We build coating and display tools and buy a pump and its drive from separate suppliers, so faults fall between the two. We want one turbomolecular pump with its own controller, delivered as a single unit.

1. Volume is 400 a year. The build cost aim is 7,000 euro each.
2. The inlet bolts to our ISO-F 250 port: flange 335 mm across, twelve 11 mm holes on a 310 mm circle. The backing line is KF40 and leaves sideways.
3. Nitrogen speed is at least 1,000 l/s at the inlet, with item 4 met. The pump reaches 1e-8 mbar in a clean chamber. Our backing pump holds 0.5 mbar or better.
4. Broken substrates fall in. No piece wider than 6 mm may reach the rotor.
5. It reaches full speed within 10 minutes. The tool starts and stops it by a contact.
6. The whole unit weighs at most 55 kg. It fits a floor area of 600 x 500 mm with its own cables and hoses in place, and stands at most 380 mm from floor to inlet face.
7. It runs from one 10 A cord with an IEC C13 plug, at 100 to 240 V.
8. Site cooling water is 15 to 30 °C, up to 6 bar, 1.5 l/min, on 13 mm hose. It may return at most 10 K warmer.
9. The inlet is baked to 80 °C. Process gas must not attack the bearings. Dry nitrogen is on hand.
10. If the rotor bursts, nothing may leave the casing.
11. The pump must come apart for washing and overhaul.
12. The maker is a precision machine shop with two fitters for this line. There is no money for foundry patterns or moulds.

## Design

**What the numbers ask for**

Nitrogen strikes an opening at about 11.8 l/s per cm². A first blade row from 44 to 102 mm radius has 266 cm², so 3,140 l/s arrive and the rotor must keep about a third, after the guard's loss. At 36,000 rpm the tips run at 2π x 600 x 0.102 = 385 m/s, near the speed of the molecules. I estimate 1,320 l/s for the bare rotor, or 42 %. With 90 mm tips the same share gives only 960 l/s before any guard, so the rotor stays at 204 mm.

The other load cases are:
- rotor stress at speed
- air rushing in and lifting the rotor
- a burst
- a substrate falling on the inlet
- 600 W of heat

**Where everything sits**

| Choice | Taken | Alternative and why it loses |
|---|---|---|
| Controller | beside the pump, on a common angle bracket | underneath: its smallest side is 176 mm, so with the pump's own 305 mm the inlet would stand above 480 mm against 380 |
| Upper bearing | inside the hollow rotor, 23 mm below the rotor's seat | below the rotor: at least 68 mm of overhang |
| Bearing type | greased hybrid ceramic | magnetic: sensors and a second controller, against the cost aim |
| Compression | eight bladed rows, with a drag stage to be added | blades alone: they spare the cost of a drag stage's close-fitting parts, but miss the pressure in item 3 |
| Motor housing | aluminium | stainless: 1.7 l x 5.2 kg/l adds 8.8 kg, for 57 kg in all |
| Lower stators | stamped sheet | milling all fourteen halves costs more machine time |

**A rotor that stays centred when hot**

The rotor is one piece of 7075-T6. I estimate peaks of 280 MPa at the balancing holes. 6061-T6 yields at about 276 MPa, so it is out.

An aluminium bore round a steel shaft would loosen with heat. I therefore put an 18 mm aluminium spigot inside the steel shaft's head, 0.012 mm tight. Warmed by 60 K it gains 18 x 11e-6 x 60 = 0.012 mm more grip. Four M6 screws hold it.

**Stators round a rotor that cannot be split**

Each stator disc is two halves, pushed in from the sides. A spacer ring is then lowered over them. One ring design, 11.4 mm between discs, serves all seven places. The 9 mm rotor rows then run with 1.2 mm above and below, and the tips clear the rings by 1.5 mm.

The top stator cannot come from sheet. A 10 mm vane at 46° is 13.9 mm wide, but the vanes stand only 12.3 mm apart at the root. On the next two, 6 mm vanes at 42° would leave only 0.1 mm between them. The top three discs are therefore milled. The four lower discs have low 18° vanes that fold up from 0.61 mm sheet.

The barrel stops 1 mm short of the base, so its twelve M6 screws clamp the stack. At 3 N m each gives 3/(0.2 x 0.006) = 2,500 N, or 30 kN in all.

**Bearings at 36,000 rpm**

Two 7003 bearings, rated for 45,000 rpm, sit in one steel sleeve. The sleeve floats on O-rings in the column with a 0.3 mm oil film, which damps it and carries heat to the cooled metal. A wave spring takes out play. If air lifts the rotor, it stops after two steps of 0.2 mm, well inside the stator gap.

Nitrogen enters the motor room through a small valve, passes the bearings in two 5 mm bores, and leaves along the shaft. This is meant to keep process gas off the grease.

**Water that never meets a vacuum seal**

Straight drilled bores cool the motor housing and the base, joined by an outside hose. At 1.5 l/min, 600 W warm the water by 600/(0.025 x 4,190) = 5.7 K. The bores must be hard-anodised, which isn't in the model yet.

**Stopping splinters**

A sheet with 5 mm hexagonal cells lies in the inlet, about 74 % open in the mesh. A rib on edge carries it across 240 mm. Under 100 N at mid-span the rib sees 6,000 N mm / 57 mm³ = 105 MPa.

**Materials and processes at 400 a year**

Without patterns or moulds, nearly everything starts as bar, tube or sheet.

| Pieces | Material | Process and what it asks |
|---|---|---|
| Inlet flange, barrel | stainless 304L | turned, welded, finish-turned; stock left on seats |
| Rotor | aluminium 7075-T6 | turned, five-axis milled, balanced; filleted roots |
| Upper and middle stators | aluminium 6061-T6 | turned, milled, split by wire |
| Lower stators | aluminium 5052-H32 | stamped; a slot round each vane |
| Spacers, base, motor housing, cover, column | aluminium 6061-T6 | turned, drilled; straight passages |
| Shaft, bearing sleeve | 42CrMo4 | turned, ground; reliefs |
| Outlet stub | stainless 304L | turned |
| Shaft nut | stainless 304 | turned |
| Splinter guard | stainless 304 | punched; webs wider than the sheet is thick |
| Jackets, case panels | aluminium 5052-H32 | laser-cut, jackets rolled; powder coat |
| Bracket | stainless 304 | laser-cut, bent; holes clear of the bend |

**Bought parts**

The main ones are the 450 W motor, bearings, O-rings, sealed socket, purge valve, 48 V supply, mains filter, brake resistor, fittings and screws. The drive board is our own layout.

**Order of assembly**

1. Shrink the motor stator into its housing, fit and solder the socket.
2. Build the shaft, bearings and sleeve, insert them in the column and fill the oil film.
3. Join motor housing and base, then fit outlet and column.
4. Screw on the rotor, balance in two planes, close the bottom cover.
5. Stack stators and rings from the bottom up.
6. Lower the housing, tighten to 3 N m, add guard and jackets.
7. Fit water and purge fittings, then the bracket with its wired controller.

Washing reverses steps 7 to 5. New bearings mean balancing again.

**Check against the brief**

| Need | Verdict |
|---|---|
| 1 Cost | not costed, which must be done against the 7,000 euro before release; stamped stators, one common spacer and grease bearings serve it |
| 2 Flanges | met: ISO-F 250 and KF40, the outlet with 36 mm bore |
| 3 Speed | to be tested: 1,320 l/s estimated without the guard, which takes part of it; that loss has to be worked out and may be 320 l/s at most |
| 3 Pressure | missed at 0.5 mbar: an estimated compression of 2e7 leaves 2.5e-8 mbar, before seals give off gas; 1e-8 mbar needs a backing pressure below 0.2 mbar. A drag stage must follow the last blade row and raise compression at least tenfold, to 2.5e-9 mbar, which leaves room for that gas and for an error in the estimate; its size, cost, mass and effect on run-up and on the rotor's heat and stress have to be worked out |
| 4 Splinters | met for size: cells 5 mm across flats, 5.8 mm across corners; a long, narrower sliver can still pass end on. Whether mesh and rib hold a falling substrate must be worked out, once the buyer gives its mass and drop height |
| 5 Run-up | to be tested: at constant torque, 2 x 67 kJ (estimate) / 450 W = 5 min |
| 5 Contact | not shown: the rear has only an opening for the remote connector; this and its start-stop circuit must be added and tested |
| 6 Mass | met: 48.4 kg, which leaves 6.6 kg for the drag stage |
| 6 Room | met: under 540 x 450 mm, 340 mm high |
| 7 Mains | met: the supply's full 600 W, at 85 % efficiency, draws about 7 A at 100 V with a power factor near 1, which the order must ask for |
| 8 Water | met: 5.7 K at 1.5 l/min, 13 mm hose; tightness at 6 bar to be tested |
| 9 Bake, purge | to be tested; in the model the purge valve's coil still lies loose on its lead, and it must be slid onto the valve's stem and held by its nut, or no nitrogen reaches the bearings |
| 10 Burst | to be tested: most blade rows have 14 mm of spacer ring and 9 mm of steel barrel round them; the burst's torque on the twelve M6 joint screws has to be calculated first |
| 11 Service | met: screwed joints; stator halves pull out sideways |
| 12 Maker | met for tooling: no patterns or moulds, though the lower stators need a press tool; open for labour: each fitter must finish 200 units a year, about one every working day, and their hours are neither worked out nor costed |

Trade-offs I accept, except that hydrogen, guard and balancing holes stay open:
- Hydrogen compression is only about 290 by estimate: 2.9e-6 mbar of it in the backing line already puts 1e-8 mbar at the inlet, so the drag stage must raise this too.
- The guard's rib yields near 200 N, and the mesh beside it only stops splinters.
- Venting through the purge orifice takes about two hours.
- Bearings and rotor have no sensors of their own.
- The balancing holes leave a modest margin: 280 MPa against about 340 MPa yield at 120 °C. √(340/280) = 1.10, so at 10 % overspeed their edges start to yield; an overspeed run at 120 °C in a spin pit must prove the finished rotor before any release, as the cold alloy is far stronger and would pass too easily. Creep at that heat and fatigue from starts need their own sums.

The model below still lacks the drag stage and the remote connector with its start-stop circuit, which hold up delivery to this buyer.

design.py (build123d, millimetres) builds the pieces and their assembly, and ends with product, the parts list, where each made piece names the folder of its shop programs. Its other words: bodies: what moves as one, the first standing still; joins: how the copies of a body hold; joints: a tree, each at 0 in the pose drawn; holds_by: the pair that keeps a setting, or hand, or load; flexible: thin and springy; order: each copy with the way it comes from, and how far; show: about six seconds of the product at work; yearly: how many are made in a year; spec: the ratings, loads, sizes and flows of such a product; harnesses: wires and cables with their ends, holds and runs, cut to length; fills: oil, gas, sand, potting or vacuum in a vessel, not drawn. Part 1 of 2:

FILE: design.py
"""Turbomolecular pump, DN 250 ISO-F, with its frequency converter on an angle bracket."""
from collections import namedtuple
from math import cos, degrees, pi, radians, sin, tan

from build123d import *


# Pieces on the pump's axis have their origin on the floor. Their profiles are (radius, height), from below.
PITCH = {3: 0.5, 4: 0.7, 5: 0.8, 6: 1, 8: 1.25}
CLEAR = {3: 3.4, 4: 4.5, 5: 5.5, 6: 6.6, 8: 9}
G14, G38, PIPE_PITCH = 13.16, 16.66, 1.337  # G1/4 and G3/8, ISO 228
CORE = {3: 2.5, 4: 3.3, 5: 4.2, 6: 5, 8: 6.8, G14: 11.8, G38: 15.081}
SLIP, WIDE_SLIP, BREAK = 0.05, 0.1, 0.3  # play on the radius of a spigot, and of one in the barrel; chamfer on turned edges
CORD, GLAND_W, GLAND_H = 3, 4, 2.3  # O-rings are squeezed by 23 %

# Inlet flange, ISO-F 250 (ISO 1609), and barrel
HEIGHT, FLANGE_R, FLANGE_T, RECESS_R, RECESS_H, BOLT_R = 340, 167.5, 16, 130.5, 4.5, 155
BARREL_TOP, BARREL_R, BORE_R, THROAT_R = HEIGHT - FLANGE_T, 127, 118, 103.5
JOINT_Z, BODY_R, JOINT_SCREW_R = 198, 129, 123.5
PINCH = 1  # gap under the barrel, so that its screws, drawn to 3 N m, clamp the stator stack

# Splinter guard
GUARD_Z, GUARD_R, GUARD_T, GUARD_TURN = 330.5, 126, 0.61, 123
CELL, CELL_PITCH, MESH_R = 5, 5.8, 121
STRIP_L, STRIP_T, STRIP_H, STRIP_END_H, SEAT_R = 246, 4.76, 8.5, 3.5, 120  # an arched rib on edge, whose ends stand over the seat
RING_WIRE, RING_R, RING_ARC, HOOK_R, HOOK_TAIL, RING_TURN = 3, 126.3, 340, 6, 3, -120.5
MOUTH_R, GROOVE_R, GROOVE_Z, GROOVE_TOP = GUARD_R + 0.2, RING_R + RING_WIRE / 2, GUARD_Z + GUARD_T, GUARD_Z + GUARD_T + RING_WIRE + 0.1

# Rotor: a row has its height, root radius, number of blades, angles at root and tip, and the blades' thickness and fillet at the root
Row = namedtuple("Row", "h root n steep flat t fillet", defaults=[0])
ROTOR_TOP, TIP_R = 324, 102
RPM, GAP, TAPER = 36000, 1.2, 0.6  # gap to the stators; blades thin toward the tip
ROWS = [Row(18, 44, 20, 60, 40, 2, 3),
        Row(9, 49, 28, 48, 28, 1.5, 3), Row(9, 52, 28, 44, 24, 1.5, 3), Row(5.5, 68, 40, 34, 22, 1.4, 2),
        *[Row(5.5, 75, 44, 26, 20, 1.4, 1.5)] * 4]  # these overlap, for compression
WAISTS, WAIST_FILLET = [42.5, 47.5, 47.5, 60, 60, 60, 60], 1  # hub radius between the rows
CUP_R, BALANCE_R = 25, 35
HUB_Z, HUB_TOP, BELL_R = 268, 288, 37
SPIGOT_R, SPIGOT_H, SPIGOT_LEAD, SPIGOT_FIT = 9, 5, 0.5, 0.006  # the rotor's spigot sits inside the steel shaft, so it stays tight at speed and heat tightens it
ROOF_Z, POCKET_R = HUB_Z - SPIGOT_H, 23  # a pocket round the spigot takes the shaft's head
BELL_FILLET, POCKET_FILLET, SPIGOT_FILLET = 4, 1.5, 1  # in the corners under the hub's web

# Stator stack
UPPER_VANES, MIDDLE_VANES = Row(10, 47, 24, 46, 24, 1.2), Row(6, 52, 36, 42, 23, 1.2)
STATOR_R, INNER_RIM, SPLIT = 114.8, 3, 0.15
SHEET_T, SHEET_BORE_R = 0.61, WAISTS[-1] + GAP
VANE_R, VANE_PITCH, VANE_RISE, VANE_SLOT, VANE_WEB = (72.5, 101.5), 7.4, 18, 0.8, 2.4
VANE_ANGLES = [90 + VANE_PITCH * k for k in range(-11, 13)]
SPACER_H, LIP_R, LIP_H = 11.4, 115, 2
RIMS = [UPPER_VANES.h] + [MIDDLE_VANES.h] * 2 + [SHEET_T] * 4
SPACER_Z = [ROTOR_TOP - ROWS[0].h - GAP - sum(RIMS[:k]) - k * SPACER_H for k in range(len(RIMS))]
STATOR_Z = [z - rim for z, rim in zip(SPACER_Z, RIMS)]
ROW_Z = [ROTOR_TOP] + [z - GAP for z in STATOR_Z]
STACK_Z, STACK_TOP = STATOR_Z[-1], SPACER_Z[0] + SPACER_H

# Base, jacket and motor housing
MOTOR_Z, MOTOR_R, BASE_Z = 35, 116, 91
JACKET_TOP, JACKET_T, JACKET_GAP, JACKET_SCREW_ANGLES, JACKET_SCREW_Z = 222, 0.76, 0.5, (-173, -7, 7, 173), (97, 213)
JACKET_HOLE = 4  # takes up the scatter of the stack's height
OUTLET_NOTCH, WATER_NOTCH = (-10, 10, 117, 161), (22, 70, BASE_Z - 1, 124)  # angles and heights round the ports
FLOOR_Z, CHANNEL_R, WAIST_R, WAIST_TOP, PILOT_R = 117, 75, 95, 184, 43
CHAMBER_R, CHAMBER_TOP, BOSS_TOP, COVER_R, COVER_T = 65, 73, 111, 80, 6

# Spindle
IRON_Z, IRON_H, IRON_R, IRON_BORE_R, END_TURNS = 74, 25, 35, 16, 10
IRON_FIT = 0.045  # shrink fit on the radius; half of it is left at 80 C
CLIP_R, CLIP_T, CLIP_REACH = 2.9, 0.5, 8  # holds the motor's leads
MAGNET_R, MAGNET_BORE_R, MAGNET_H = 15, 8, 35
JOURNAL_R, BEARING_R, BEARING_H, BEARING_Z = 8.5, 17.5, 10, (122, 240)  # bearing 7003
LOWER_TOP, UPPER_TOP = (z + BEARING_H for z in BEARING_Z)
COLLAR_R, COLLAR_H, NUT_D, NUT_H, HEAD_R, HEAD_H = 11, 18, 15, 10, 21.5, 11
SPRING_R, SPRING_H, SPRING_BITE = (13.25, 15.7), 1.7, 0.1
MAGNET_Z = BEARING_Z[0] - COLLAR_H - MAGNET_H
SHAFT_Z = MAGNET_Z - NUT_H - 1
END_PLAY = 0.2  # from the lower bearing to the sleeve's shoulder, and from sleeve to cap: a lifted rotor stops after twice this
SLEEVE_Z, SLEEVE_TOP, SLEEVE_R, SLIDER_T = 120, UPPER_TOP + END_PLAY, 23.7, 1
DAMPER_Z, OIL_Z = (126, 234, 244), 145  # oil between the lower two rings damps the sleeve and passes the bearings' heat to the column
COLUMN_R, COLUMN_BORE_R, COLUMN_FOOT_R, COLUMN_FOOT_H, COLUMN_TOP, CAP_T = 34, 24, 56, 10, SLEEVE_TOP + END_PLAY, 5
COLUMN_Z = FLOOR_Z - 5

# Ports
OUTLET_Z, OUTLET_X, OUTLET_R, OUTLET_BORE_R = 139, 152, 21, 18
KF_R, KF_T, KF_RECESS_R, KF_RECESS_H, KF_TAPER = 27.5, 3, 20.6, 2.5, 15  # KF40, ISO 2861
OUTLET_SEAT, OUTLET_FOOT_R, OUTLET_FOOT_T = 88, 35, 6
WATER_AT, WATER_Z, BLOCK, BLOCK_END = (84, 56), 49, (52, 25.4, 25.4), 36  # one straight bore runs from the inlet nipple to the block
ELBOW_H, ELBOW_REACH, ELBOW_LEAN, HOSE_D = 27, 30, 50, 12
RETURN_Z, RETURN_LEAN = 104, 110  # the hose passes under the outlet's clamp
SOCKET_SIDE, PLUG_REACH, PLUG_RISE, CABLE_D = 38, 56, 40, 17
SOCKET_THREAD, PIN_L = 31.75, 14  # MIL-DTL-5015, shell 20
STEM_Z, STEM_TOP, COIL_WASHER_T, COIL_NUT_H = 27, 64, 0.6, 5

# Bracket
PLATE_T, BRACKET_W, BRACKET_X, BRACKET_H, BEND_R = 7.94, 228, -156, 250, 12
FOOT_X, FOOT_CORNER, POST_R = 114, 66, 10
HANGERS = [(y, z) for z in (42, 237) for y in (-63, 63)]

# Converter case
CASE_X0, CASE_X1, CASE_Y, CASE_H, PANEL_T = -350, -174, 138, 272, 2.66
INNER_X0, INNER_X1, INNER_Y, INNER_TOP = CASE_X0 + PANEL_T, CASE_X1 - PLATE_T, CASE_Y - PANEL_T, CASE_H - PANEL_T
SEAM = 0.3  # round the panels that lie between others
BAR, BAR_H, CLEAT_H = 9.525, 19.05, 38
RAIL_Y, RAIL_Z, LEDGE_X = INNER_Y - BAR / 2, INNER_TOP - BAR / 2, INNER_X1 - BAR / 2
TOP_SCREW_X, TOP_SCREW_Y, FACE_SCREW_X, FACE_SCREW_Z = (-322, -238), (-120, -40, 40, 120), (-340, -203), 256
LEDGE_SCREW_Y, CLEAT_X, CLEAT_Y, CLEAT_Z = (-112, -30, 30, 112), (-300, -198), -80, 35
INLET_AT, SWITCH_AT, FUSE_AT, VALVE_AT, GLAND_AT = (-324, 78), (-321, 20), (-284, 20), (-260, 20), (-221, 21)
RESISTOR_AT, RESISTOR_PITCH, FILTER_AT, FILTER_PITCH = (-270, 218), (40, 50), (-270, 92), (40, 62)
PILLAR_H = 20  # ceramic pillars keep the brake resistor's heat off the front panel
SUPPLY_AT, SUPPLY_SIZE, SUPPLY_PITCH, SUPPLY_GAP = (15, 186), (225, 124, 41), (150, 50), 4
BOARD_AT, BOARD_SIZE, BOARD_PITCH, STANDOFF_H = (34, 73), (200, 90, 1.6), (95, 80), 5
PAD_AT, PAD_SIZE, REMOTE_Y = (42, 0), (36, 56, 5.5), -8  # on the board
COIL, COIL_BORE_Y = (22, 32, 29), -3
STEM_NECK = STEM_Z + COIL[2] - 1


def radial(angle, r, z):
    """A face on the pump's side, looking outward, with its y upward."""
    out = Vector(1, 0, 0).rotate(Axis.Z, angle)
    return Plane(out * r + Vector(0, 0, z), x_dir=out.rotate(Axis.Z, 90), z_dir=out)


def above(z):
    return Plane.XY.offset(z)


def below(z):
    return Plane((0, 0, z), x_dir=(1, 0, 0), z_dir=(0, 0, -1))


def circle_of(r, n, start=0):
    return [(r * cos(radians(start + 360 * k / n)), r * sin(radians(start + 360 * k / n))) for k in range(n)]


def corners_of(pitch, at=(0, 0)):
    return [(at[0] + i * pitch[0] / 2, at[1] + j * pitch[1] / 2) for j in (1, -1) for i in (-1, 1)]


# Faces that other pieces sit on
OUTLET_FACE = radial(0, OUTLET_SEAT, OUTLET_Z)
SOCKET_FACE = radial(-93, MOTOR_R - 3.5, 63)
PURGE_FACE = radial(-130, MOTOR_R - 2, 49)
BLOCK_FACE = Plane((WATER_AT[0], -WATER_AT[1], WATER_Z), x_dir=(1, 0, 0), z_dir=(0, -1, 0))
BLOCK_OUTLET = radial(0, BLOCK_END - 0.5, BLOCK[2] / 2)
ELBOW_FACE = radial(30, BODY_R - 2, RETURN_Z)
OIL_FACE = radial(180, COLUMN_R - 1, OIL_Z)
WATER_IN = Plane((*WATER_AT, WATER_Z), x_dir=(-1, 0, 0), z_dir=(0, 1, 0))
WATER_OUT = Plane((66, 98, RETURN_Z), x_dir=(-1, 0, 0), z_dir=(0, 1, 0))
FRONT = Plane((0, -CASE_Y, 0), x_dir=(1, 0, 0), z_dir=(0, -1, 0))
REAR = Plane((0, CASE_Y, 0), x_dir=(-1, 0, 0), z_dir=(0, 1, 0))
SIDE = Plane((CASE_X0, 0, 0), x_dir=(0, -1, 0), z_dir=(-1, 0, 0))
BACK = Plane((CASE_X1, 0, 0), x_dir=(0, 1, 0), z_dir=(1, 0, 0))
TOP, BOTTOM = above(CASE_H), below(0)
SUPPLY_FACE = Plane((INNER_X1 - SUPPLY_GAP, *SUPPLY_AT), x_dir=SIDE.x_dir, z_dir=SIDE.z_dir)
BOARD_FACE = Plane((INNER_X1 - STANDOFF_H, *BOARD_AT), x_dir=SIDE.x_dir, z_dir=SIDE.z_dir)

# Hole patterns. kind: plain, flat or pointed (bottom), milled, sunk (for a screw of size d) or tapped (depth is the thread's)
Holes = namedtuple("Holes", "face points d depth kind", defaults=["plain"])
CENTRE = [(0, 0)]
FLANGE_HOLES = Holes(above(HEIGHT), circle_of(BOLT_R, 12, 15), 11, FLANGE_T)
BALANCE_TAPS = Holes(above(ROTOR_TOP), circle_of(BALANCE_R, 8, -8), 4, 6, "tapped")

# Holes in the pump
HEAD_TAPS = Holes(above(HUB_Z), circle_of(15, 4), 6, HEAD_H, "tapped")  # a bar screwed on here holds the shaft while its nut is turned
HUB_HOLES = Holes(above(HUB_TOP), HEAD_TAPS.points, CLEAR[6], HUB_TOP - HUB_Z)
FORCING_TAP = Holes(above(HUB_TOP), CENTRE, 8, HUB_TOP - ROOF_Z, "tapped")  # pushes the rotor off, and vents the spigot's seat
NUT_TAPS = Holes(above(NUT_H), circle_of(11.3, 6), 3, NUT_H, "tapped")  # the lower balancing plane
SPANNER_HOLES = Holes(above(NUT_H), circle_of(11.3, 2, 30), 3, NUT_H)
JOINT_TAPS = Holes(below(JOINT_Z + PINCH), circle_of(JOINT_SCREW_R, 12, 15), 6, 13, "tapped")
JOINT_HOLES = Holes(above(JOINT_Z), JOINT_TAPS.points, CLEAR[6], JOINT_Z - WAIST_TOP)
MOTOR_TAPS = Holes(below(BASE_Z), circle_of(106, 1, -14) + circle_of(106, 5)[1:], 6, 12, "tapped")  # the first stands clear of the outlet
MOTOR_SINKS = Holes(below(MOTOR_Z), MOTOR_TAPS.points, 11, 26, "flat")
MOTOR_HOLES = Holes(below(MOTOR_Z + MOTOR_SINKS.depth), MOTOR_TAPS.points, CLEAR[6], BASE_Z - MOTOR_Z - MOTOR_SINKS.depth)
COLUMN_TAPS = Holes(above(FLOOR_Z), circle_of(50, 6, 30), 5, 12, "tapped")
COLUMN_HOLES = Holes(below(FLOOR_Z), COLUMN_TAPS.points, CLEAR[5], COLUMN_FOOT_H)
CAP_TAPS = Holes(above(COLUMN_TOP), circle_of(29, 4), 4, 9, "tapped")
CAP_HOLES = Holes(above(COLUMN_TOP + CAP_T), CAP_TAPS.points, CLEAR[4], CAP_T)
BYPASS_HOLES = Holes(above(COLUMN_TOP), circle_of(29, 2, 45), 5, COLUMN_TOP - COLUMN_Z)  # purge gas passes beside the bearings
CAP_POCKETS = [Holes(below(COLUMN_TOP), [at], 22, 2.5, "milled") for at in circle_of(21, 4, 45)]  # and leaves along the shaft
CLIP_TAP = Holes(below(CHAMBER_TOP), [(46, 0)], 3, 6, "tapped")
COVER_TAPS = Holes(below(MOTOR_Z), circle_of(74.5, 6, 30), 4, 8, "tapped")
COVER_HOLES = Holes(below(MOTOR_Z - COVER_T), COVER_TAPS.points, CLEAR[4], COVER_T)
FOOT_TAPS = Holes(below(MOTOR_Z), corners_of((90, 168)), 8, 17, "tapped")
FOOT_HOLES = Holes(BOTTOM, FOOT_TAPS.points, 8, PLATE_T, "sunk")
OUTLET_TAPS = Holes(OUTLET_FACE, circle_of(30, 4, 45), 4, 8, "tapped")
OUTLET_HOLES = Holes(below(0), OUTLET_TAPS.points, CLEAR[4], OUTLET_FOOT_T)
SOCKET_TAPS = Holes(SOCKET_FACE, corners_of((29.4, 29.4)), 3, 8, "tapped")
BLOCK_TAPS = Holes(BLOCK_FACE, [(-11, -8.5), (11, 8.5)], 4, 11, "tapped")
BLOCK_HOLES = [Holes(below(0), CENTRE, 10, 17, "pointed"), Holes(below(0), [(x, -y) for x, y in BLOCK_TAPS.points], CLEAR[4], BLOCK[2])]
JACKET_TAPS = [Holes(radial(a, BODY_R, z), CENTRE, 3, 6, "tapped") for z in JACKET_SCREW_Z for a in JACKET_SCREW_ANGLES]


def port(face, d, rise, *bores):
    """A spot face of diameter d, cut down by rise, and the bores (d, depth, kind) in its middle."""
    return [Holes(face.offset(rise), CENTRE, d, rise, "milled")] + [Holes(face, CENTRE, *bore) for bore in bores]


OUTLET_PORT = port(OUTLET_FACE, 74, 42, (2 * (OUTLET_R + GLAND_W), GLAND_H, "milled"), (2 * OUTLET_R, 18, "milled"))
SOCKET_PORT = port(SOCKET_FACE, 52, 4, (28, GLAND_H, "milled"), (20, 52)) + [SOCKET_TAPS]
BLOCK_PORT = port(BLOCK_FACE, 46, 43, (21, GLAND_H, "milled"), (10, 22, "pointed"))
BLOCK_END_PORT = port(BLOCK_OUTLET, 21, 0.5, (G14, 10, "tapped"), (8, BLOCK_END, "pointed"))
PURGE_PORT = port(PURGE_FACE, 30, 3, (G14, 11, "tapped"), (8, 50))
ELBOW_PORT = port(ELBOW_FACE, 22, 3, (G14, 10, "tapped"), (10, 51, "pointed"))
WATER_IN_PORT = port(WATER_IN, 40, 42, (G38, 11, "tapped"), (CORE[G38], 98, "pointed"))
WATER_OUT_PORT = port(WATER_OUT, 40, 24, (G38, 11, "tapped"), (CORE[G38], 64, "pointed"))
OIL_PORT = [Holes(OIL_FACE.offset(1), CENTRE, 11, 1, "flat"), Holes(OIL_FACE, CENTRE, 5, 7, "tapped")]

# Holes in the converter, each in the coordinates of its panel
RAIL_ENDS = [(-RAIL_Y, RAIL_Z), (RAIL_Y, RAIL_Z), (RAIL_Y, CASE_H - RAIL_Z)]
LEDGE_POINTS = [(LEDGE_X, y) for y in TOP_SCREW_Y]
TOP_POINTS = [(x, s * RAIL_Y) for s in (-1, 1) for x in TOP_SCREW_X] + LEDGE_POINTS
FRONT_POINTS = [(x, FACE_SCREW_Z) for x in FACE_SCREW_X] + [(x, CLEAT_Z) for x in CLEAT_X]
UNIT_POINTS = corners_of(RESISTOR_PITCH, RESISTOR_AT) + corners_of(FILTER_PITCH, FILTER_AT)
INLET_POINTS = [(INLET_AT[0], INLET_AT[1] + z) for z in (-20, 20)]  # IEC 60320 C14
BOTTOM_POINTS = ([(x, RAIL_Y) for x in CLEAT_X] + [(INNER_X0 + BAR / 2, -CLEAT_Y)]
                 + [(x, -RAIL_Y) for x in TOP_SCREW_X] + LEDGE_POINTS)
REAR_POINTS = [(-x, z) for z in (FACE_SCREW_Z, CASE_H - FACE_SCREW_Z) for x in FACE_SCREW_X]
SIDE_POINTS = [(-y, z) for y, z in RAIL_ENDS + [(CLEAT_Y, CLEAT_Z)]]
BACK_POINTS = RAIL_ENDS + [(y, z) for z in (FACE_SCREW_Z, CASE_H - FACE_SCREW_Z) for y in LEDGE_SCREW_Y]
BOARD_POINTS = [(i * BOARD_PITCH[0], j * BOARD_PITCH[1] / 2) for j in (1, -1) for i in (-1, 0, 1)]
EARTH_POINTS, PANEL_STUD_AT = [(-110, 76), (-110, 100)], (-270, 148)  # the mains earth has the first stud to itself
LUG_T, LOCK_T, EARTH_NUT_H, STUD_FOOT_H = 0.8, 0.9, 3.2, 1
BACK_HOLES = [Holes(Plane.XY, BACK_POINTS, 3, PLATE_T, "sunk"),
              Holes(Plane.XY, corners_of(SUPPLY_PITCH, SUPPLY_AT) + EARTH_POINTS, 4, PLATE_T, "sunk"),
              Holes(Plane.XY, HANGERS, 8, PLATE_T, "tapped"),
              Holes(Plane.XY, [(BOARD_AT[0] + x, BOARD_AT[1] + y) for x, y in BOARD_POINTS], 3, PLATE_T, "tapped")]
RAIL_TAPS = [Holes(above(0), [(x, 0) for x in TOP_SCREW_X], 3, 9, "tapped"),
             Holes(Plane.XZ.offset(BAR / 2), [(x, FACE_SCREW_Z - INNER_TOP) for x in FACE_SCREW_X], 3, BAR, "tapped"),
             Holes(radial(180, -INNER_X0, -BAR / 2), CENTRE, 3, 10, "tapped"), Holes(radial(0, INNER_X1, -BAR / 2), CENTRE, 3, 10, "tapped")]
LEDGE_TAPS = [Holes(above(0), [(0, y) for y in TOP_SCREW_Y], 3, 9, "tapped"),
              Holes(Plane.YZ.offset(BAR / 2), [(y, FACE_SCREW_Z - INNER_TOP) for y in LEDGE_SCREW_Y], 3, BAR, "tapped")]
CLEAT_TAPS = [Holes(below(0), CENTRE, 3, 9, "tapped"), Holes(radial(-90, BAR / 2, CLEAT_Z - PANEL_T), CENTRE, 3, BAR, "tapped")]
LEDGE_L = 2 * (INNER_Y - BAR) - 1

# Turned profiles: (outside, inside)
FLANGE_PROFILE = (
    [(BORE_R - WIDE_SLIP - 2, STACK_TOP), (BORE_R - WIDE_SLIP, STACK_TOP + 2), (BORE_R - WIDE_SLIP, BARREL_TOP), (FLANGE_R - 0.5, BARREL_TOP),
     (FLANGE_R, BARREL_TOP + 0.5), (FLANGE_R, HEIGHT - 0.5), (FLANGE_R - 0.5, HEIGHT)],
    [(THROAT_R, STACK_TOP), (THROAT_R, GUARD_Z - 4), (SEAT_R, GUARD_Z), (MOUTH_R, GUARD_Z), (MOUTH_R, GROOVE_Z),
     (GROOVE_R, GROOVE_Z), (GROOVE_R, GROOVE_TOP), (MOUTH_R, GROOVE_TOP), (MOUTH_R, HEIGHT - RECESS_H),
     (RECESS_R, HEIGHT - RECESS_H), (RECESS_R, HEIGHT)])
BARREL_PROFILE = (
    [(BODY_R, JOINT_Z + PINCH), (BODY_R, JACKET_TOP - 3), (BARREL_R, JACKET_TOP - 1), (BARREL_R, BARREL_TOP)],
    [(BORE_R + 0.8, JOINT_Z + PINCH), (BORE_R, JOINT_Z + 3), (BORE_R, BARREL_TOP)])
SPACER_PROFILE = (
    [(BORE_R - 0.2, -LIP_H), (BORE_R - 0.2, SPACER_H - LIP_H), (LIP_R - 0.1, SPACER_H - LIP_H), (LIP_R - 0.1, SPACER_H)],
    [(LIP_R, -LIP_H), (LIP_R, 0), (THROAT_R, 0), (THROAT_R, SPACER_H)])
SEAL_Z = JOINT_Z + 7
BASE_PROFILE = (
    [(BODY_R, BASE_Z), (BODY_R, FLOOR_Z), (WAIST_R, FLOOR_Z), (WAIST_R, WAIST_TOP), (BODY_R, WAIST_TOP), (BODY_R, JOINT_Z),
     (BORE_R - WIDE_SLIP, JOINT_Z), (BORE_R - WIDE_SLIP, SEAL_Z - GLAND_W / 2), (BORE_R - GLAND_H, SEAL_Z - GLAND_W / 2),
     (BORE_R - GLAND_H, SEAL_Z + GLAND_W / 2), (BORE_R - WIDE_SLIP, SEAL_Z + GLAND_W / 2), (BORE_R - WIDE_SLIP, STACK_Z - LIP_H),
     (LIP_R - 0.1, STACK_Z - LIP_H), (LIP_R - 0.1, STACK_Z)],
    [(PILOT_R + GLAND_W, BASE_Z), (PILOT_R + GLAND_W, BASE_Z + GLAND_H), (PILOT_R, BASE_Z + GLAND_H), (PILOT_R, FLOOR_Z),
     (CHANNEL_R, FLOOR_Z), (CHANNEL_R, WAIST_TOP + 1), (THROAT_R, JOINT_Z + 2), (THROAT_R, STACK_Z)])
MOTOR_PROFILE = (
    [(MOTOR_R - 1, MOTOR_Z), (MOTOR_R, MOTOR_Z + 1), (MOTOR_R, BASE_Z), (PILOT_R - SLIP, BASE_Z), (PILOT_R - SLIP, BOSS_TOP - 2),
     (PILOT_R - 1, BOSS_TOP)],
    [(CHAMBER_R + GLAND_W, MOTOR_Z), (CHAMBER_R + GLAND_W, MOTOR_Z + GLAND_H), (CHAMBER_R, MOTOR_Z + GLAND_H), (CHAMBER_R, CHAMBER_TOP),
     (IRON_R - IRON_FIT, CHAMBER_TOP), (IRON_R - IRON_FIT, IRON_Z + IRON_H), (IRON_R - 2, IRON_Z + IRON_H), (IRON_R - 2, BOSS_TOP)])
COVER_PROFILE = (
    [(COVER_R - 0.5, MOTOR_Z - COVER_T), (COVER_R, MOTOR_Z - COVER_T + 0.5), (COVER_R, MOTOR_Z), (CHAMBER_R - 0.1, MOTOR_Z),
     (CHAMBER_R - 0.1, MOTOR_Z + 3.5), (CHAMBER_R - 0.6, MOTOR_Z + 4)],
    [(0, MOTOR_Z - COVER_T), (0, MOTOR_Z + 4)])
COLUMN_PROFILE = (
    [(PILOT_R - 0.5, COLUMN_Z), (PILOT_R - 0.03, COLUMN_Z + 1), (PILOT_R - 0.03, FLOOR_Z), (COLUMN_FOOT_R, FLOOR_Z),
     (COLUMN_FOOT_R, FLOOR_Z + COLUMN_FOOT_H), (COLUMN_R + 2, FLOOR_Z + COLUMN_FOOT_H), (COLUMN_R, FLOOR_Z + COLUMN_FOOT_H + 2),
     (COLUMN_R, COLUMN_TOP)],
    [(20, COLUMN_Z), (20, SLEEVE_Z - SLIDER_T), (COLUMN_BORE_R, SLEEVE_Z - SLIDER_T), (COLUMN_BORE_R, COLUMN_TOP - 3),
     (COLUMN_BORE_R + 1, COLUMN_TOP)])
CAP_PROFILE = ([(COLUMN_R, COLUMN_TOP), (COLUMN_R, COLUMN_TOP + CAP_T)], [(COLLAR_R + 0.8, COLUMN_TOP), (COLLAR_R + 0.8, COLUMN_TOP + CAP_T)])
OUTLET_L = OUTLET_X - OUTLET_SEAT
OUTLET_PROFILE = (
    [(OUTLET_R - 0.1, -4), (OUTLET_R - 0.1, 0), (OUTLET_FOOT_R, 0), (OUTLET_FOOT_R, OUTLET_FOOT_T), (OUTLET_R, OUTLET_FOOT_T),
     (OUTLET_R, OUTLET_L - KF_T - (KF_R - OUTLET_R) * tan(radians(KF_TAPER))), (KF_R, OUTLET_L - KF_T), (KF_R, OUTLET_L)],
    [(OUTLET_BORE_R, -4), (OUTLET_BORE_R, OUTLET_L - KF_RECESS_H), (KF_RECESS_R, OUTLET_L - KF_RECESS_H), (KF_RECESS_R, OUTLET_L)])


def ring_profile(outer, inner, h):
    return [(outer, 0), (outer, h)], [(inner, 0), (inner, h)]


POST_PROFILE = ring_profile(POST_R, CLEAR[8] / 2, MOTOR_Z - PLATE_T)
CASE_SPACER_PROFILE = ring_profile(POST_R, CLEAR[8] / 2, BRACKET_X - CASE_X1)
COLLAR_PROFILE, BEARING_SPACER_PROFILE = (ring_profile(COLLAR_R, JOURNAL_R + 0.015, h) for h in (COLLAR_H, BEARING_Z[1] - LOWER_TOP))
NUT_PROFILE = ring_profile(MAGNET_R, NUT_D / 2, NUT_H)
HEAD_POCKET = [(POCKET_R, ROOF_Z), (POCKET_R, HUB_Z), (SPIGOT_R + SPIGOT_FIT, HUB_Z), (SPIGOT_R + SPIGOT_FIT, ROOF_Z + SPIGOT_LEAD), (SPIGOT_R - BREAK, ROOF_Z)]


def shaft_profile(stock=0):
    """Thread M15 x 1, relief, magnet seat, one journal for both bearings, and a head with the rotor's seat; stock stays for grinding."""
    thread, relief, seat, journal = NUT_D / 2, NUT_D / 2 - 0.8, MAGNET_BORE_R + 0.008 + stock, JOURNAL_R + 0.003 + stock
    step, floor, top, mouth = BEARING_Z[0] - COLLAR_H + 1, ROOF_Z - 0.5, HUB_Z + stock, SPIGOT_FILLET + 0.2 + stock
    return ([(relief, SHAFT_Z), (thread, SHAFT_Z + 0.8), (thread, MAGNET_Z + 1), (relief, MAGNET_Z + 1), (relief, MAGNET_Z + 4),
             (thread, MAGNET_Z + 4), (seat, MAGNET_Z + 5 + 2 * stock), (seat, step), (journal, step), (journal, UPPER_TOP), (COLLAR_R, UPPER_TOP),
             (COLLAR_R, HUB_Z - HEAD_H - 1), (COLLAR_R + 1, HUB_Z - HEAD_H), (HEAD_R - BREAK, HUB_Z - HEAD_H),
             (HEAD_R, HUB_Z - HEAD_H + BREAK), (HEAD_R, HUB_Z - BREAK), (HEAD_R - BREAK - stock, top)],
            [(0, SHAFT_Z), (0, floor), (SPIGOT_R - stock, floor), (SPIGOT_R - stock, HUB_Z - mouth), (SPIGOT_R + mouth, top)])


def sleeve_profile(stock=0):
    """Grooves for the damping rings outside; inside, a sliding seat with the lift stop and the spring's pocket, and a fixed seat."""
    floor, loose, fixed = COLUMN_BORE_R - GLAND_H, BEARING_R + 0.005 - stock, BEARING_R - stock
    stop, pocket, bore = LOWER_TOP + END_PLAY, SPRING_R[1] + 0.3, SPRING_R[0]
    grooves = [(r, z + s * GLAND_W / 2) for z in DAMPER_Z for r, s in ((SLEEVE_R, -1), (floor, -1), (floor, 1), (SLEEVE_R, 1))]
    return ([(SLEEVE_R - 0.5, SLEEVE_Z), (SLEEVE_R, SLEEVE_Z + 1), *grooves, (SLEEVE_R, SLEEVE_TOP - 1), (SLEEVE_R - 0.5, SLEEVE_TOP)],
            [(BEARING_R + 0.5, SLEEVE_Z), (loose, SLEEVE_Z + 1 + 2 * stock), (loose, stop), (pocket, stop), (pocket, LOWER_TOP + SPRING_H),
             (bore, LOWER_TOP + SPRING_H), (bore, BEARING_Z[1]), (fixed, BEARING_Z[1]), (fixed, SLEEVE_TOP - 1 - 2 * stock),
             (BEARING_R + 0.5, SLEEVE_TOP)])


def rotor_profile(discs=False):
    """The bell-shaped hub; with discs, the turned blank that the blades and the spigot are cut from."""
    outside = []
    for z, row, over, under in zip(ROW_Z, ROWS, [None] + WAISTS, WAISTS + [None]):
        r = TIP_R if discs else row.root
        outside += [p for p in ((over, z), (r, z), (r, z - row.h), (under, z - row.h)) if p[0]]
    return outside[::-1], [(BELL_R, outside[-1][1]), (BELL_R, ROOF_Z), *([] if discs else HEAD_POCKET), (0, ROOF_Z),
                           (0, HUB_TOP), (CUP_R - 2, HUB_TOP), (CUP_R, HUB_TOP + 2), (CUP_R, ROTOR_TOP)]


def sheet_vane(slot=0):
    """A stamped vane in the flat, bent along the x axis; with the slot round it, its window."""
    (x0, y0), (x1, y1) = [(x, VANE_WEB + VANE_SLOT - slot - x * tan(radians(VANE_PITCH))) for x in (VANE_R[0] - slot, VANE_R[1] + slot)]
    return [(x0, SHEET_T / 2), (x0, y0), (x1, y1), (x1, SHEET_T / 2)]


def guard_rows():
    """The honeycomb, row by row: first cell and number of cells. The middle row stays shut under the strip."""
    rows, step = [], CELL_PITCH * sin(pi / 3)
    for j in range(-int(MESH_R / step), int(MESH_R / step) + 1):
        half, odd = (MESH_R ** 2 - (j * step) ** 2) ** 0.5 / CELL_PITCH, j % 2
        n = 2 * int(half + odd / 2) + 1 - odd
        if j:
            rows.append((-(n - 1) * CELL_PITCH / 2, j * step, n))
    return rows


# ---- Features that many pieces share

UP, DOWN = (Align.CENTER, Align.CENTER, Align.MIN), (Align.CENTER, Align.CENTER, Align.MAX)


def section(outside, inside):
    return Face(Wire.make_polygon([(r, 0, z) for r, z in outside + inside[::-1]]))


def drill(*patterns):
    for face, points, d, depth, kind in patterns:
        with Locations(face), Locations(*points):
            if kind == "sunk":
                CounterSinkHole(CLEAR[d] / 2, 1.12 * d, depth, 90)
            else:
                Cylinder(d / 2, depth, align=DOWN, mode=Mode.SUBTRACT)
            if kind == "pointed":
                with Locations((0, 0, -depth)):
                    Cone(0, d / 2, 0.3 * d, align=DOWN, mode=Mode.SUBTRACT)
            if kind == "tapped":
                Cylinder(CORE[d] / 2, depth + 3 * PITCH.get(d, PIPE_PITCH), align=DOWN, mode=Mode.SUBTRACT)


def eased(outside, inside):
    """The profile with its square outside corners broken."""
    loop, corners = outside + inside[::-1], []
    for before, here, after in zip(loop[-1:] + loop, loop, loop[1:] + loop):
        a, b = Vector(here) - Vector(before), Vector(after) - Vector(here)
        square = here[0] and min(a.length, b.length) > 3 * BREAK and a.normalized().cross(b.normalized()).Z > 0.99
        corners.append([(round(p.X, 4), round(p.Y, 4)) for p in (Vector(here) - a.normalized() * BREAK, Vector(here) + b.normalized() * BREAK)]
                       if square else [here])
    return sum(corners[:len(outside)], []), sum(corners[len(outside):], [])[::-1]


def hexagon(across_flats, z, h, mode=Mode.ADD):
    corners = circle_of(across_flats / 2 / cos(pi / 6), 6, 30)
    extrude(Face(Wire.make_polygon([(x, y, z) for x, y in corners])), h, dir=(0, 0, 1), mode=mode)


def turned(profile, *holes):
    with BuildPart() as piece:
        revolve(section(*eased(*profile)), Axis.Z)
        drill(*holes)
    return piece.part


def blade(row, tip, hand, taper=1):
    """A twisted blade along x, hanging from z = 0. Rotor blades (hand 1) lead with their upper edge."""
    def flank(lead, side):
        """One side of the upper or lower edge: its foot in the hub, the fillet's corner and end, and its tip."""
        y0, y1 = [(lead * row.h * cos(radians(a)) + side * t) / sin(radians(a)) / 2 for a, t in ((row.steep, row.t), (row.flat, taper * row.t))]
        corner, end = Vector(((row.root - 0.1) ** 2 - y0 ** 2) ** 0.5, y0), Vector(tip + 0.5, y1)
        foot = corner.rotate(Axis.Z, side * degrees(row.fillet / sin(radians(row.steep)) / row.root))
        return foot, corner, corner + (end - corner).normalized() * row.fillet, end
    with BuildPart() as piece:
        for z, lead in ((-row.h, -hand), (0, hand)):
            back, front = flank(lead, -1), flank(lead, 1)
            with BuildSketch(above(z)):
                with BuildLine():
                    Polyline(back[2], back[3], front[3], front[2])
                    Line(front[0], back[0])
                    if row.fillet:
                        Bezier(*back[:3], weights=[1, 0.7, 1])
                        Bezier(*front[2::-1], weights=[1, 0.7, 1])
                make_face()
        loft(ruled=True)
        Cylinder(tip, 4 * row.h, rotation=(0, 0, 180), mode=Mode.INTERSECT)
    return piece.part


# ---- Pump

def make_inlet_flange():
    return turned(FLANGE_PROFILE, FLANGE_HOLES)


def make_barrel():
    return turned(BARREL_PROFILE, JOINT_TAPS, *JACKET_TAPS[4:])


def make_splinter_guard():
    cell = circle_of(CELL / 2 / cos(pi / 6), 6, 30)[::-1]
    cells = [Wire.make_polygon([(x + k * CELL_PITCH + u, y + v) for u, v in cell]) for x, y, n in guard_rows() for k in range(n)]
    with BuildPart() as guard:
        extrude(Face(Wire.make_circle(GUARD_R), cells), GUARD_T, clean=False)
    return guard.part


def make_guard_strip():
    with BuildPart() as strip:
        with BuildSketch():
            with BuildLine():
                foot = Polyline((-STRIP_L / 2, STRIP_END_H), (-STRIP_L / 2, 0), (STRIP_L / 2, 0), (STRIP_L / 2, STRIP_END_H))
                ThreePointArc(foot @ 1, (0, STRIP_H), foot @ 0)
            make_face()
        extrude(amount=STRIP_T)
    return strip.part


def make_guard_ring():
    with BuildPart() as ring:
        with BuildLine() as path:
            tail = Line((RING_R - 2 * HOOK_R, HOOK_TAIL), (RING_R - 2 * HOOK_R, 0))
            hook = JernArc(tail @ 1, tail % 1, HOOK_R, 180)
            hoop = JernArc(hook @ 1, hook % 1, RING_R, RING_ARC)
            hook = JernArc(hoop @ 1, hoop % 1, HOOK_R, 180)
            Line(hook @ 1, hook @ 1 + (hook % 1) * HOOK_TAIL)
        with BuildSketch(Plane(tail @ 0, z_dir=tail % 0)):
            Circle(RING_WIRE / 2)
        sweep(path=path.wire())
    return ring.part


def make_rotor():
    shapes = {row: blade(row, TIP_R, 1, TAPER) for row in ROWS}
    blades = [Pos(0, 0, z) * place * shapes[row] for z, row in zip(ROW_Z, ROWS) for place in PolarLocations(0, row.n)]
    hub = section(*rotor_profile())
    for r, z, radius in ((BELL_R, ROOF_Z, BELL_FILLET), (POCKET_R, HUB_Z, POCKET_FILLET), (SPIGOT_R, HUB_Z, SPIGOT_FILLET)):
        hub = hub.fillet_2d(radius, hub.vertices().sort_by_distance((r, 0, z))[:1])
    with BuildPart() as rotor:
        revolve(hub.fillet_2d(WAIST_FILLET, [corner for corner in hub.vertices() if corner.X in WAISTS]), Axis.Z)
        drill(BALANCE_TAPS, HUB_HOLES, FORCING_TAP)
        add(blades, clean=False)
    return rotor.part


def milled_stator(row):
    """Half a disc. The split runs between two vanes."""
    vane, pitch = blade(row, THROAT_R + 1, -1), 360 / row.n
    with BuildPart() as half:
        with BuildSketch():
            Circle(STATOR_R)
            Circle(THROAT_R, mode=Mode.SUBTRACT)
            Circle(row.root)
            Circle(row.root - INNER_RIM, mode=Mode.SUBTRACT)
        extrude(amount=row.h)
        with Locations((0, 0, row.h)), PolarLocations(0, row.n // 2, pitch / 2, 180):
            add(vane)
        split(bisect_by=Plane.XZ.offset(-SPLIT), keep=Keep.BOTTOM)
    return half.part


def make_upper_stator():
    return milled_stator(UPPER_VANES)


def make_middle_stator():
    return milled_stator(MIDDLE_VANES)


def make_lower_stator():
    """Half a sheet disc whose vanes are punched free and bent up."""
    with BuildPart() as vane:
        with BuildSketch(above(SHEET_T / 2).rotated((-VANE_RISE, 0, 0))):
            Polygon(*sheet_vane(), align=None)
        extrude(amount=SHEET_T / 2, both=True)
    with BuildPart() as half:
        with BuildSketch():
            Circle(STATOR_R)
            Circle(SHEET_BORE_R, mode=Mode.SUBTRACT)
            with Locations(*[Rot(0, 0, a) for a in VANE_ANGLES]):
                Polygon(*sheet_vane(VANE_SLOT), align=None, mode=Mode.SUBTRACT)
        extrude(amount=SHEET_T)
        split(bisect_by=Plane.XZ.offset(-SPLIT), keep=Keep.BOTTOM)
        add([Rot(0, 0, a) * vane.part for a in VANE_ANGLES])
    return half.part


def make_spacer_ring():
    return turned(SPACER_PROFILE)


def make_base():
    return turned(BASE_PROFILE, JOINT_HOLES, COLUMN_TAPS, MOTOR_TAPS, *OUTLET_PORT, OUTLET_TAPS, *ELBOW_PORT, *WATER_OUT_PORT, *JACKET_TAPS[:4])


def make_motor_housing():
    return turned(MOTOR_PROFILE, MOTOR_SINKS, MOTOR_HOLES, COVER_TAPS, CLIP_TAP, FOOT_TAPS, *SOCKET_PORT, *PURGE_PORT,
                  *BLOCK_PORT, BLOCK_TAPS, *WATER_IN_PORT)


def jacket(start, notches):
    """A rolled half shell."""
    def sector(a0, a1, z0, z1, r0, r1):
        return section([(r1, z0), (r1, z1)], [(r0, z0), (r0, z1)]).rotate(Axis.Z, a0), Axis.Z, a1 - a0
    with BuildPart() as shell:
        revolve(*sector(start + JACKET_GAP, start + 180 - JACKET_GAP, BASE_Z, JACKET_TOP, BODY_R, BODY_R + JACKET_T))
        for notch in notches:
            revolve(*sector(*notch, BODY_R - 5, BODY_R + 5), mode=Mode.SUBTRACT)
        drill(*[Holes(taps.face.offset(2), CENTRE, JACKET_HOLE, 4) for taps in JACKET_TAPS])
    return shell.part


def make_front_jacket():
    return jacket(-180, [OUTLET_NOTCH])


def make_rear_jacket():
    return jacket(0, [OUTLET_NOTCH, WATER_NOTCH])


def make_outlet_stub():
    return turned(OUTLET_PROFILE, OUTLET_HOLES)


def make_bottom_cover():
    return turned(COVER_PROFILE, COVER_HOLES)


def make_column():
    return turned(COLUMN_PROFILE, COLUMN_HOLES, CAP_TAPS, BYPASS_HOLES, *OIL_PORT)


def make_column_cap():
    return turned(CAP_PROFILE, CAP_HOLES, *CAP_POCKETS)


def make_bearing_sleeve():
    return turned(sleeve_profile())


def make_shaft():
    with BuildPart() as shaft:
        revolve(section(*shaft_profile()), Axis.Z)
        drill(HEAD_TAPS)
    return shaft.part


def make_collar():
    return turned(COLLAR_PROFILE)


def make_bearing_spacer():
    return turned(BEARING_SPACER_PROFILE)


def make_shaft_nut():
    return turned(NUT_PROFILE, NUT_TAPS, SPANNER_HOLES)


def make_water_block():
    with BuildPart() as block:
        with Locations((BLOCK_END - BLOCK[0] / 2, 0)):
            Box(*BLOCK, align=UP)
        drill(*BLOCK_HOLES, *BLOCK_END_PORT)
    return block.part


# ---- Bracket and converter

def make_bracket():
    with BuildPart() as bracket:
        with BuildSketch(Plane.XZ) as side:
            Polygon((BRACKET_X, 0), (FOOT_X, 0), (FOOT_X, PLATE_T), (BRACKET_X + PLATE_T, PLATE_T), (BRACKET_X + PLATE_T, BRACKET_H),
                    (BRACKET_X, BRACKET_H), align=None)
            fillet(side.vertices().sort_by_distance((BRACKET_X + PLATE_T, PLATE_T, 0))[0], BEND_R)
            fillet(side.vertices().sort_by_distance((BRACKET_X, 0, 0))[0], BEND_R + PLATE_T)
        extrude(amount=BRACKET_W / 2, both=True)
        chamfer(bracket.edges().filter_by(Axis.Z).group_by(Axis.X)[-1], FOOT_CORNER)
        drill(FOOT_HOLES, Holes(Plane.YZ.offset(BRACKET_X + PLATE_T), HANGERS, CLEAR[8], PLATE_T))
    return bracket.part


def make_foot_post():
    return turned(POST_PROFILE)


def make_case_spacer():
    return turned(CASE_SPACER_PROFILE)


def panel(x0, x1, y0, y1, screws, t=PANEL_T):
    """A flat panel with its outer face on z = 0."""
    with Locations(((x0 + x1) / 2, (y0 + y1) / 2)):
        Box(x1 - x0, y1 - y0, t, align=DOWN)
    drill(Holes(Plane.XY, screws, 3, t, "sunk"))


def make_back_plate():
    with BuildPart() as plate:
        panel(-CASE_Y, CASE_Y, 0, CASE_H, BACK_POINTS, PLATE_T)
        drill(*BACK_HOLES[1:])
    return plate.part


def make_top_panel():
    with BuildPart() as top:
        panel(INNER_X0 + SEAM, INNER_X1 - SEAM, -CASE_Y, CASE_Y, TOP_POINTS)
    return top.part


def make_bottom_panel():
    with BuildPart() as bottom:
        panel(INNER_X0 + SEAM, INNER_X1 - SEAM, -CASE_Y, CASE_Y, BOTTOM_POINTS)
    return bottom.part


def make_front_panel():
    with BuildPart() as front:
        panel(INNER_X0 + SEAM, INNER_X1 - SEAM, PANEL_T + SEAM, INNER_TOP - SEAM, FRONT_POINTS + UNIT_POINTS)
        with BuildSketch():
            with Locations(INLET_AT):
                RectangleRounded(20, 27.5, 2)  # IEC 60320 C14
            with Locations(SWITCH_AT):
                Rectangle(28.7, 22)
            for at, d in ((FUSE_AT, 12.7), (VALVE_AT, 16.2), (GLAND_AT, 25.3), *[(p, CLEAR[3]) for p in INLET_POINTS]):
                with Locations(at):
                    Circle(d / 2)
        extrude(amount=-PANEL_T, mode=Mode.SUBTRACT)
    return front.part


def make_rear_panel():
    with BuildPart() as rear:
        panel(SEAM - INNER_X1, -INNER_X0 - SEAM, PANEL_T + SEAM, INNER_TOP - SEAM, REAR_POINTS)
        with BuildSketch():
            with Locations((270, 200)), GridLocations(9, 0, 14, 1):  # warm air leaves here
                SlotOverall(70, 4, rotation=90)
            with Locations((-BOARD_FACE.origin.X + 8, BOARD_AT[1] + REMOTE_Y)):  # D-sub 9 for remote control
                RectangleRounded(15, 33, 1.5)
        extrude(amount=-PANEL_T, mode=Mode.SUBTRACT)
    return rear.part


def make_side_panel():
    with BuildPart() as side:
        panel(-CASE_Y, CASE_Y, 0, CASE_H, SIDE_POINTS)
        with BuildSketch():
            with Locations((-40, 70)), GridLocations(9, 0, 14, 1):  # cool air enters here
                SlotOverall(70, 4, rotation=90)
        extrude(amount=-PANEL_T, mode=Mode.SUBTRACT)
    return side.part


def make_rail():
    with BuildPart() as rail:
        with Locations(((INNER_X0 + INNER_X1) / 2, 0)):
            Box(INNER_X1 - INNER_X0, BAR, BAR_H, align=DOWN)
        drill(*RAIL_TAPS)
    return rail.part


def make_ledge():
    with BuildPart() as ledge:
        Box(BAR, LEDGE_L, BAR_H, align=DOWN)
        drill(*LEDGE_TAPS)
    return ledge.part


def make_cleat():
    with BuildPart() as cleat:
        Box(BAR, BAR, CLEAT_H, align=UP)
        drill(*CLEAT_TAPS)
    return cleat.part


def make_drive_board():
    with BuildPart() as board:
        Box(*BOARD_SIZE, align=UP)
        with Locations(*BOARD_POINTS, *[(9.12 - BOARD_SIZE[0] / 2, REMOTE_Y + y) for y in (-12.5, 12.5)]):  # screws, and the D-sub's pegs
            Hole(1.6)
    return board.part


# ---- Bought parts

def make_cap_screw(d, length, vented=False):
    head, key = {3: (5.5, 2.5), 4: (7, 3), 5: (8.5, 4), 6: (10, 5)}[d]
    with BuildPart() as screw:
        Cylinder(head / 2, d, align=UP)
        Cylinder(d / 2, length, align=DOWN)
        hexagon(key, d / 2, d, Mode.SUBTRACT)
        if vented:
            Hole(0.6)
    return screw.part


def make_sunk_screw(d, length):
    with BuildPart() as screw:
        Cone(d / 2, 1.12 * d, 0.62 * d, align=DOWN)
        Cylinder(d / 2, length, align=DOWN)
        hexagon({3: 2, 4: 2.5, 8: 5}[d], -0.44 * d, d, Mode.SUBTRACT)
    return screw.part


def make_hanger_bolt():
    with BuildPart() as bolt:
        hexagon(13, 0, 5.3)
        Cylinder(4, 35, align=DOWN)
    return bolt.part


def make_nut(d, across_flats, h):
    with BuildPart() as nut:
        hexagon(across_flats, 0, h)
        Hole(d / 2)
    return nut.part


def make_lock_washer():
    with BuildPart() as washer:
        Cylinder(4, LOCK_T, align=UP)
        Hole(2.15)
        with PolarLocations(4, 11):
            Box(1.6, 0.5, LOCK_T, align=UP, mode=Mode.SUBTRACT)
    return washer.part


def make_weld_stud():
    with BuildPart() as stud:
        Cylinder(2.75, STUD_FOOT_H, align=UP)
        Cylinder(2, 10, align=UP)
    return stud.part


def make_pillar():
    return turned(ring_profile(5, 0, PILLAR_H), Holes(below(0), CENTRE, 3, 7), Holes(above(PILLAR_H), CENTRE, 3, 7))


def make_tie_mount():
    with BuildPart() as mount:
        Box(19, 19, 1.5, align=UP)
        Box(8, 8, 4.5, align=UP)
        with Locations((0, 0, 1.5)):
            Box(4, 8, 1.6, align=UP, mode=Mode.SUBTRACT)
            Box(8, 4, 1.6, align=UP, mode=Mode.SUBTRACT)
    return mount.part


def make_lead_clip():
    with BuildPart() as clip:
        with BuildSketch(Plane.XZ):
            Polygon((-3.5, 0), (CLIP_REACH, 0), (CLIP_REACH, 2 * CLIP_T), (-3.5, 2 * CLIP_T), align=None)
            with Locations((CLIP_REACH, CLIP_R)):
                Circle(CLIP_R)
                Rectangle(2, CLIP_R, align=(Align.CENTER, Align.MAX))
                Circle(CLIP_R - CLIP_T, mode=Mode.SUBTRACT)
        extrude(amount=4, both=True)
        Hole(CLEAR[3] / 2)
    return clip.part


def make_o_ring(bore):
    with BuildPart() as ring:
        Torus((bore + CORD) / 2, CORD / 2)
    return ring.part


def make_outer_ring():
    return turned(([(BEARING_R - 0.3, 0), (BEARING_R, 0.3), (BEARING_R, BEARING_H - 0.3), (BEARING_R - 0.3, BEARING_H)],
                   [(14, 0), (14, 3.5), (15.65, BEARING_H / 2), (14, 6.5), (14, BEARING_H)]))


def make_inner_ring():
    return turned(([(11.4, 0), (11.4, 2.4), (13, 2.7), (15.6, BEARING_H / 2), (13, 7.3), (11.4, 7.6), (11.4, BEARING_H)],
                   [(JOURNAL_R + 0.3, 0), (JOURNAL_R, 0.3), (JOURNAL_R, BEARING_H - 0.3), (JOURNAL_R + 0.3, BEARING_H)]))


def make_wave_spring():
    """Drawn a little into both its seats, which it presses with 60 N."""
    wave = (SPRING_H + 2 * SPRING_BITE - 0.4) / 2
    rims = [Edge.make_spline([(x, y, wave * (1 + cos(k * pi / 6))) for k, (x, y) in enumerate(circle_of(r, 36))], periodic=True)
            for r in SPRING_R]
    with BuildPart() as spring:
        extrude(Face.make_surface_from_curves(*rims), 0.4, dir=(0, 0, 1))
    return spring.part


def make_motor_stator():
    with BuildPart() as stator:
        Cylinder(IRON_R, IRON_H, align=UP)
        chamfer(stator.edges().filter_by(GeomType.CIRCLE), 0.4)
        with Locations((0, 0, -END_TURNS)):
            Cylinder(IRON_R - 3, IRON_H + 2 * END_TURNS, align=UP)  # potted end turns
        Hole(IRON_BORE_R)
    return stator.part

def make_feedthrough():
    with BuildPart() as socket:
        with BuildSketch():
            RectangleRounded(SOCKET_SIDE, SOCKET_SIDE, 3)
        extrude(amount=3)
        Cylinder(SOCKET_THREAD / 2, 22, align=UP)
        Cylinder(9.9, 5, align=DOWN)
        Cylinder(6.5, PIN_L, align=DOWN)
        drill(Holes(above(3), SOCKET_TAPS.points, CLEAR[3], 3), Holes(above(22), CENTRE, 26, 14))
    return socket.part


def make_pump_plug():
    with BuildPart() as boot:
        revolve(section([(17, -19), (17, PLUG_RISE - 18), (CABLE_D / 2 + 2, PLUG_RISE)], [(0, -19), (0, PLUG_RISE)]), Axis.Z)
        fillet(boot.edges().filter_by(GeomType.CIRCLE).sort_by(Axis.Z)[0], 12)
    with BuildPart() as plug:
        revolve(section([(12.9, 9), (12.9, 22), (15.5, 22), (15.5, 25), (13.5, 25), (13.5, 31), (19, 31), (19, 42), (15, 46), (15, PLUG_REACH)],
                        [(0, 9), (0, PLUG_REACH)]), Axis.Z)
        with Locations(Location((0, 0, PLUG_REACH), (-90, 0, -90))):
            add(boot.part)
    return plug.part


def make_coupling_nut():
    with BuildPart() as nut:
        revolve(section([(18.5, 14), (18.5, 30)], [(SOCKET_THREAD / 2, 14), (SOCKET_THREAD / 2, 25), (13.6, 25), (13.6, 30)]), Axis.Z)
        with Locations((0, 0, 22)), PolarLocations(18.5, 18):
            Box(1.2, 2, 10, mode=Mode.SUBTRACT)
    return nut.part


def make_purge_valve():
    """The coil slides over the stem onto its shoulder, and a nut on the threaded end clamps it."""
    with BuildPart() as valve:
        hexagon(22, 0, STEM_Z - 3)
        revolve(section([(G14 / 2, -8), (G14 / 2, 0), (7, 0), (7, STEM_Z), (4.5, STEM_Z), (4.5, STEM_NECK), (4, STEM_NECK), (4, STEM_TOP)],
                        [(0, -8), (0, STEM_TOP)]), Axis.Z)
        drill(Holes(below(-8), CENTRE, 3, 16), Holes(radial(180, 11, 12), CENTRE, 9.7, 7))  # gas comes in through a filter at G1/8
    return valve.part


def make_valve_coil():
    with BuildPart() as coil:
        Box(*COIL)
        chamfer(coil.edges().filter_by(Axis.Z), 1)
        with Locations((0, COIL_BORE_Y)):
            Hole(4.6)
    return coil.part


def make_coil_washer():
    with BuildPart() as washer:
        Cylinder(7.5, COIL_WASHER_T, align=UP)
        with PolarLocations(7.5, 10):
            Box(2, 2.4, COIL_WASHER_T, align=UP)
        Hole(4.6)
        with Locations((0, -7)):
            Box(1.5, 6, COIL_WASHER_T, align=UP, mode=Mode.SUBTRACT)
    return washer.part


def make_coil_nut():
    with BuildPart() as nut:
        Cylinder(6.5, COIL_NUT_H, align=UP)
        Hole(4)
        with PolarLocations(6.5, 18):
            Box(0.8, 0.8, COIL_NUT_H, align=UP, mode=Mode.SUBTRACT)
    return nut.part


def make_coil_plug():
    """EN 175301-803 form B, with its gland."""
    with BuildPart() as plug:
        with Locations((0, COIL[1] / 2 + 15, 0)):
            Box(21, 30, 28)
        fillet(plug.edges().filter_by(Axis.Y), 2)
        with Locations((0, COIL[1] / 2 + 21, 14)):
            Cylinder(8.5, 6, align=UP)
        with BuildSketch(above(20)), Locations((0, COIL[1] / 2 + 21)):
            RegularPolygon(8.5, 6)
        extrude(amount=7)
    return plug.part
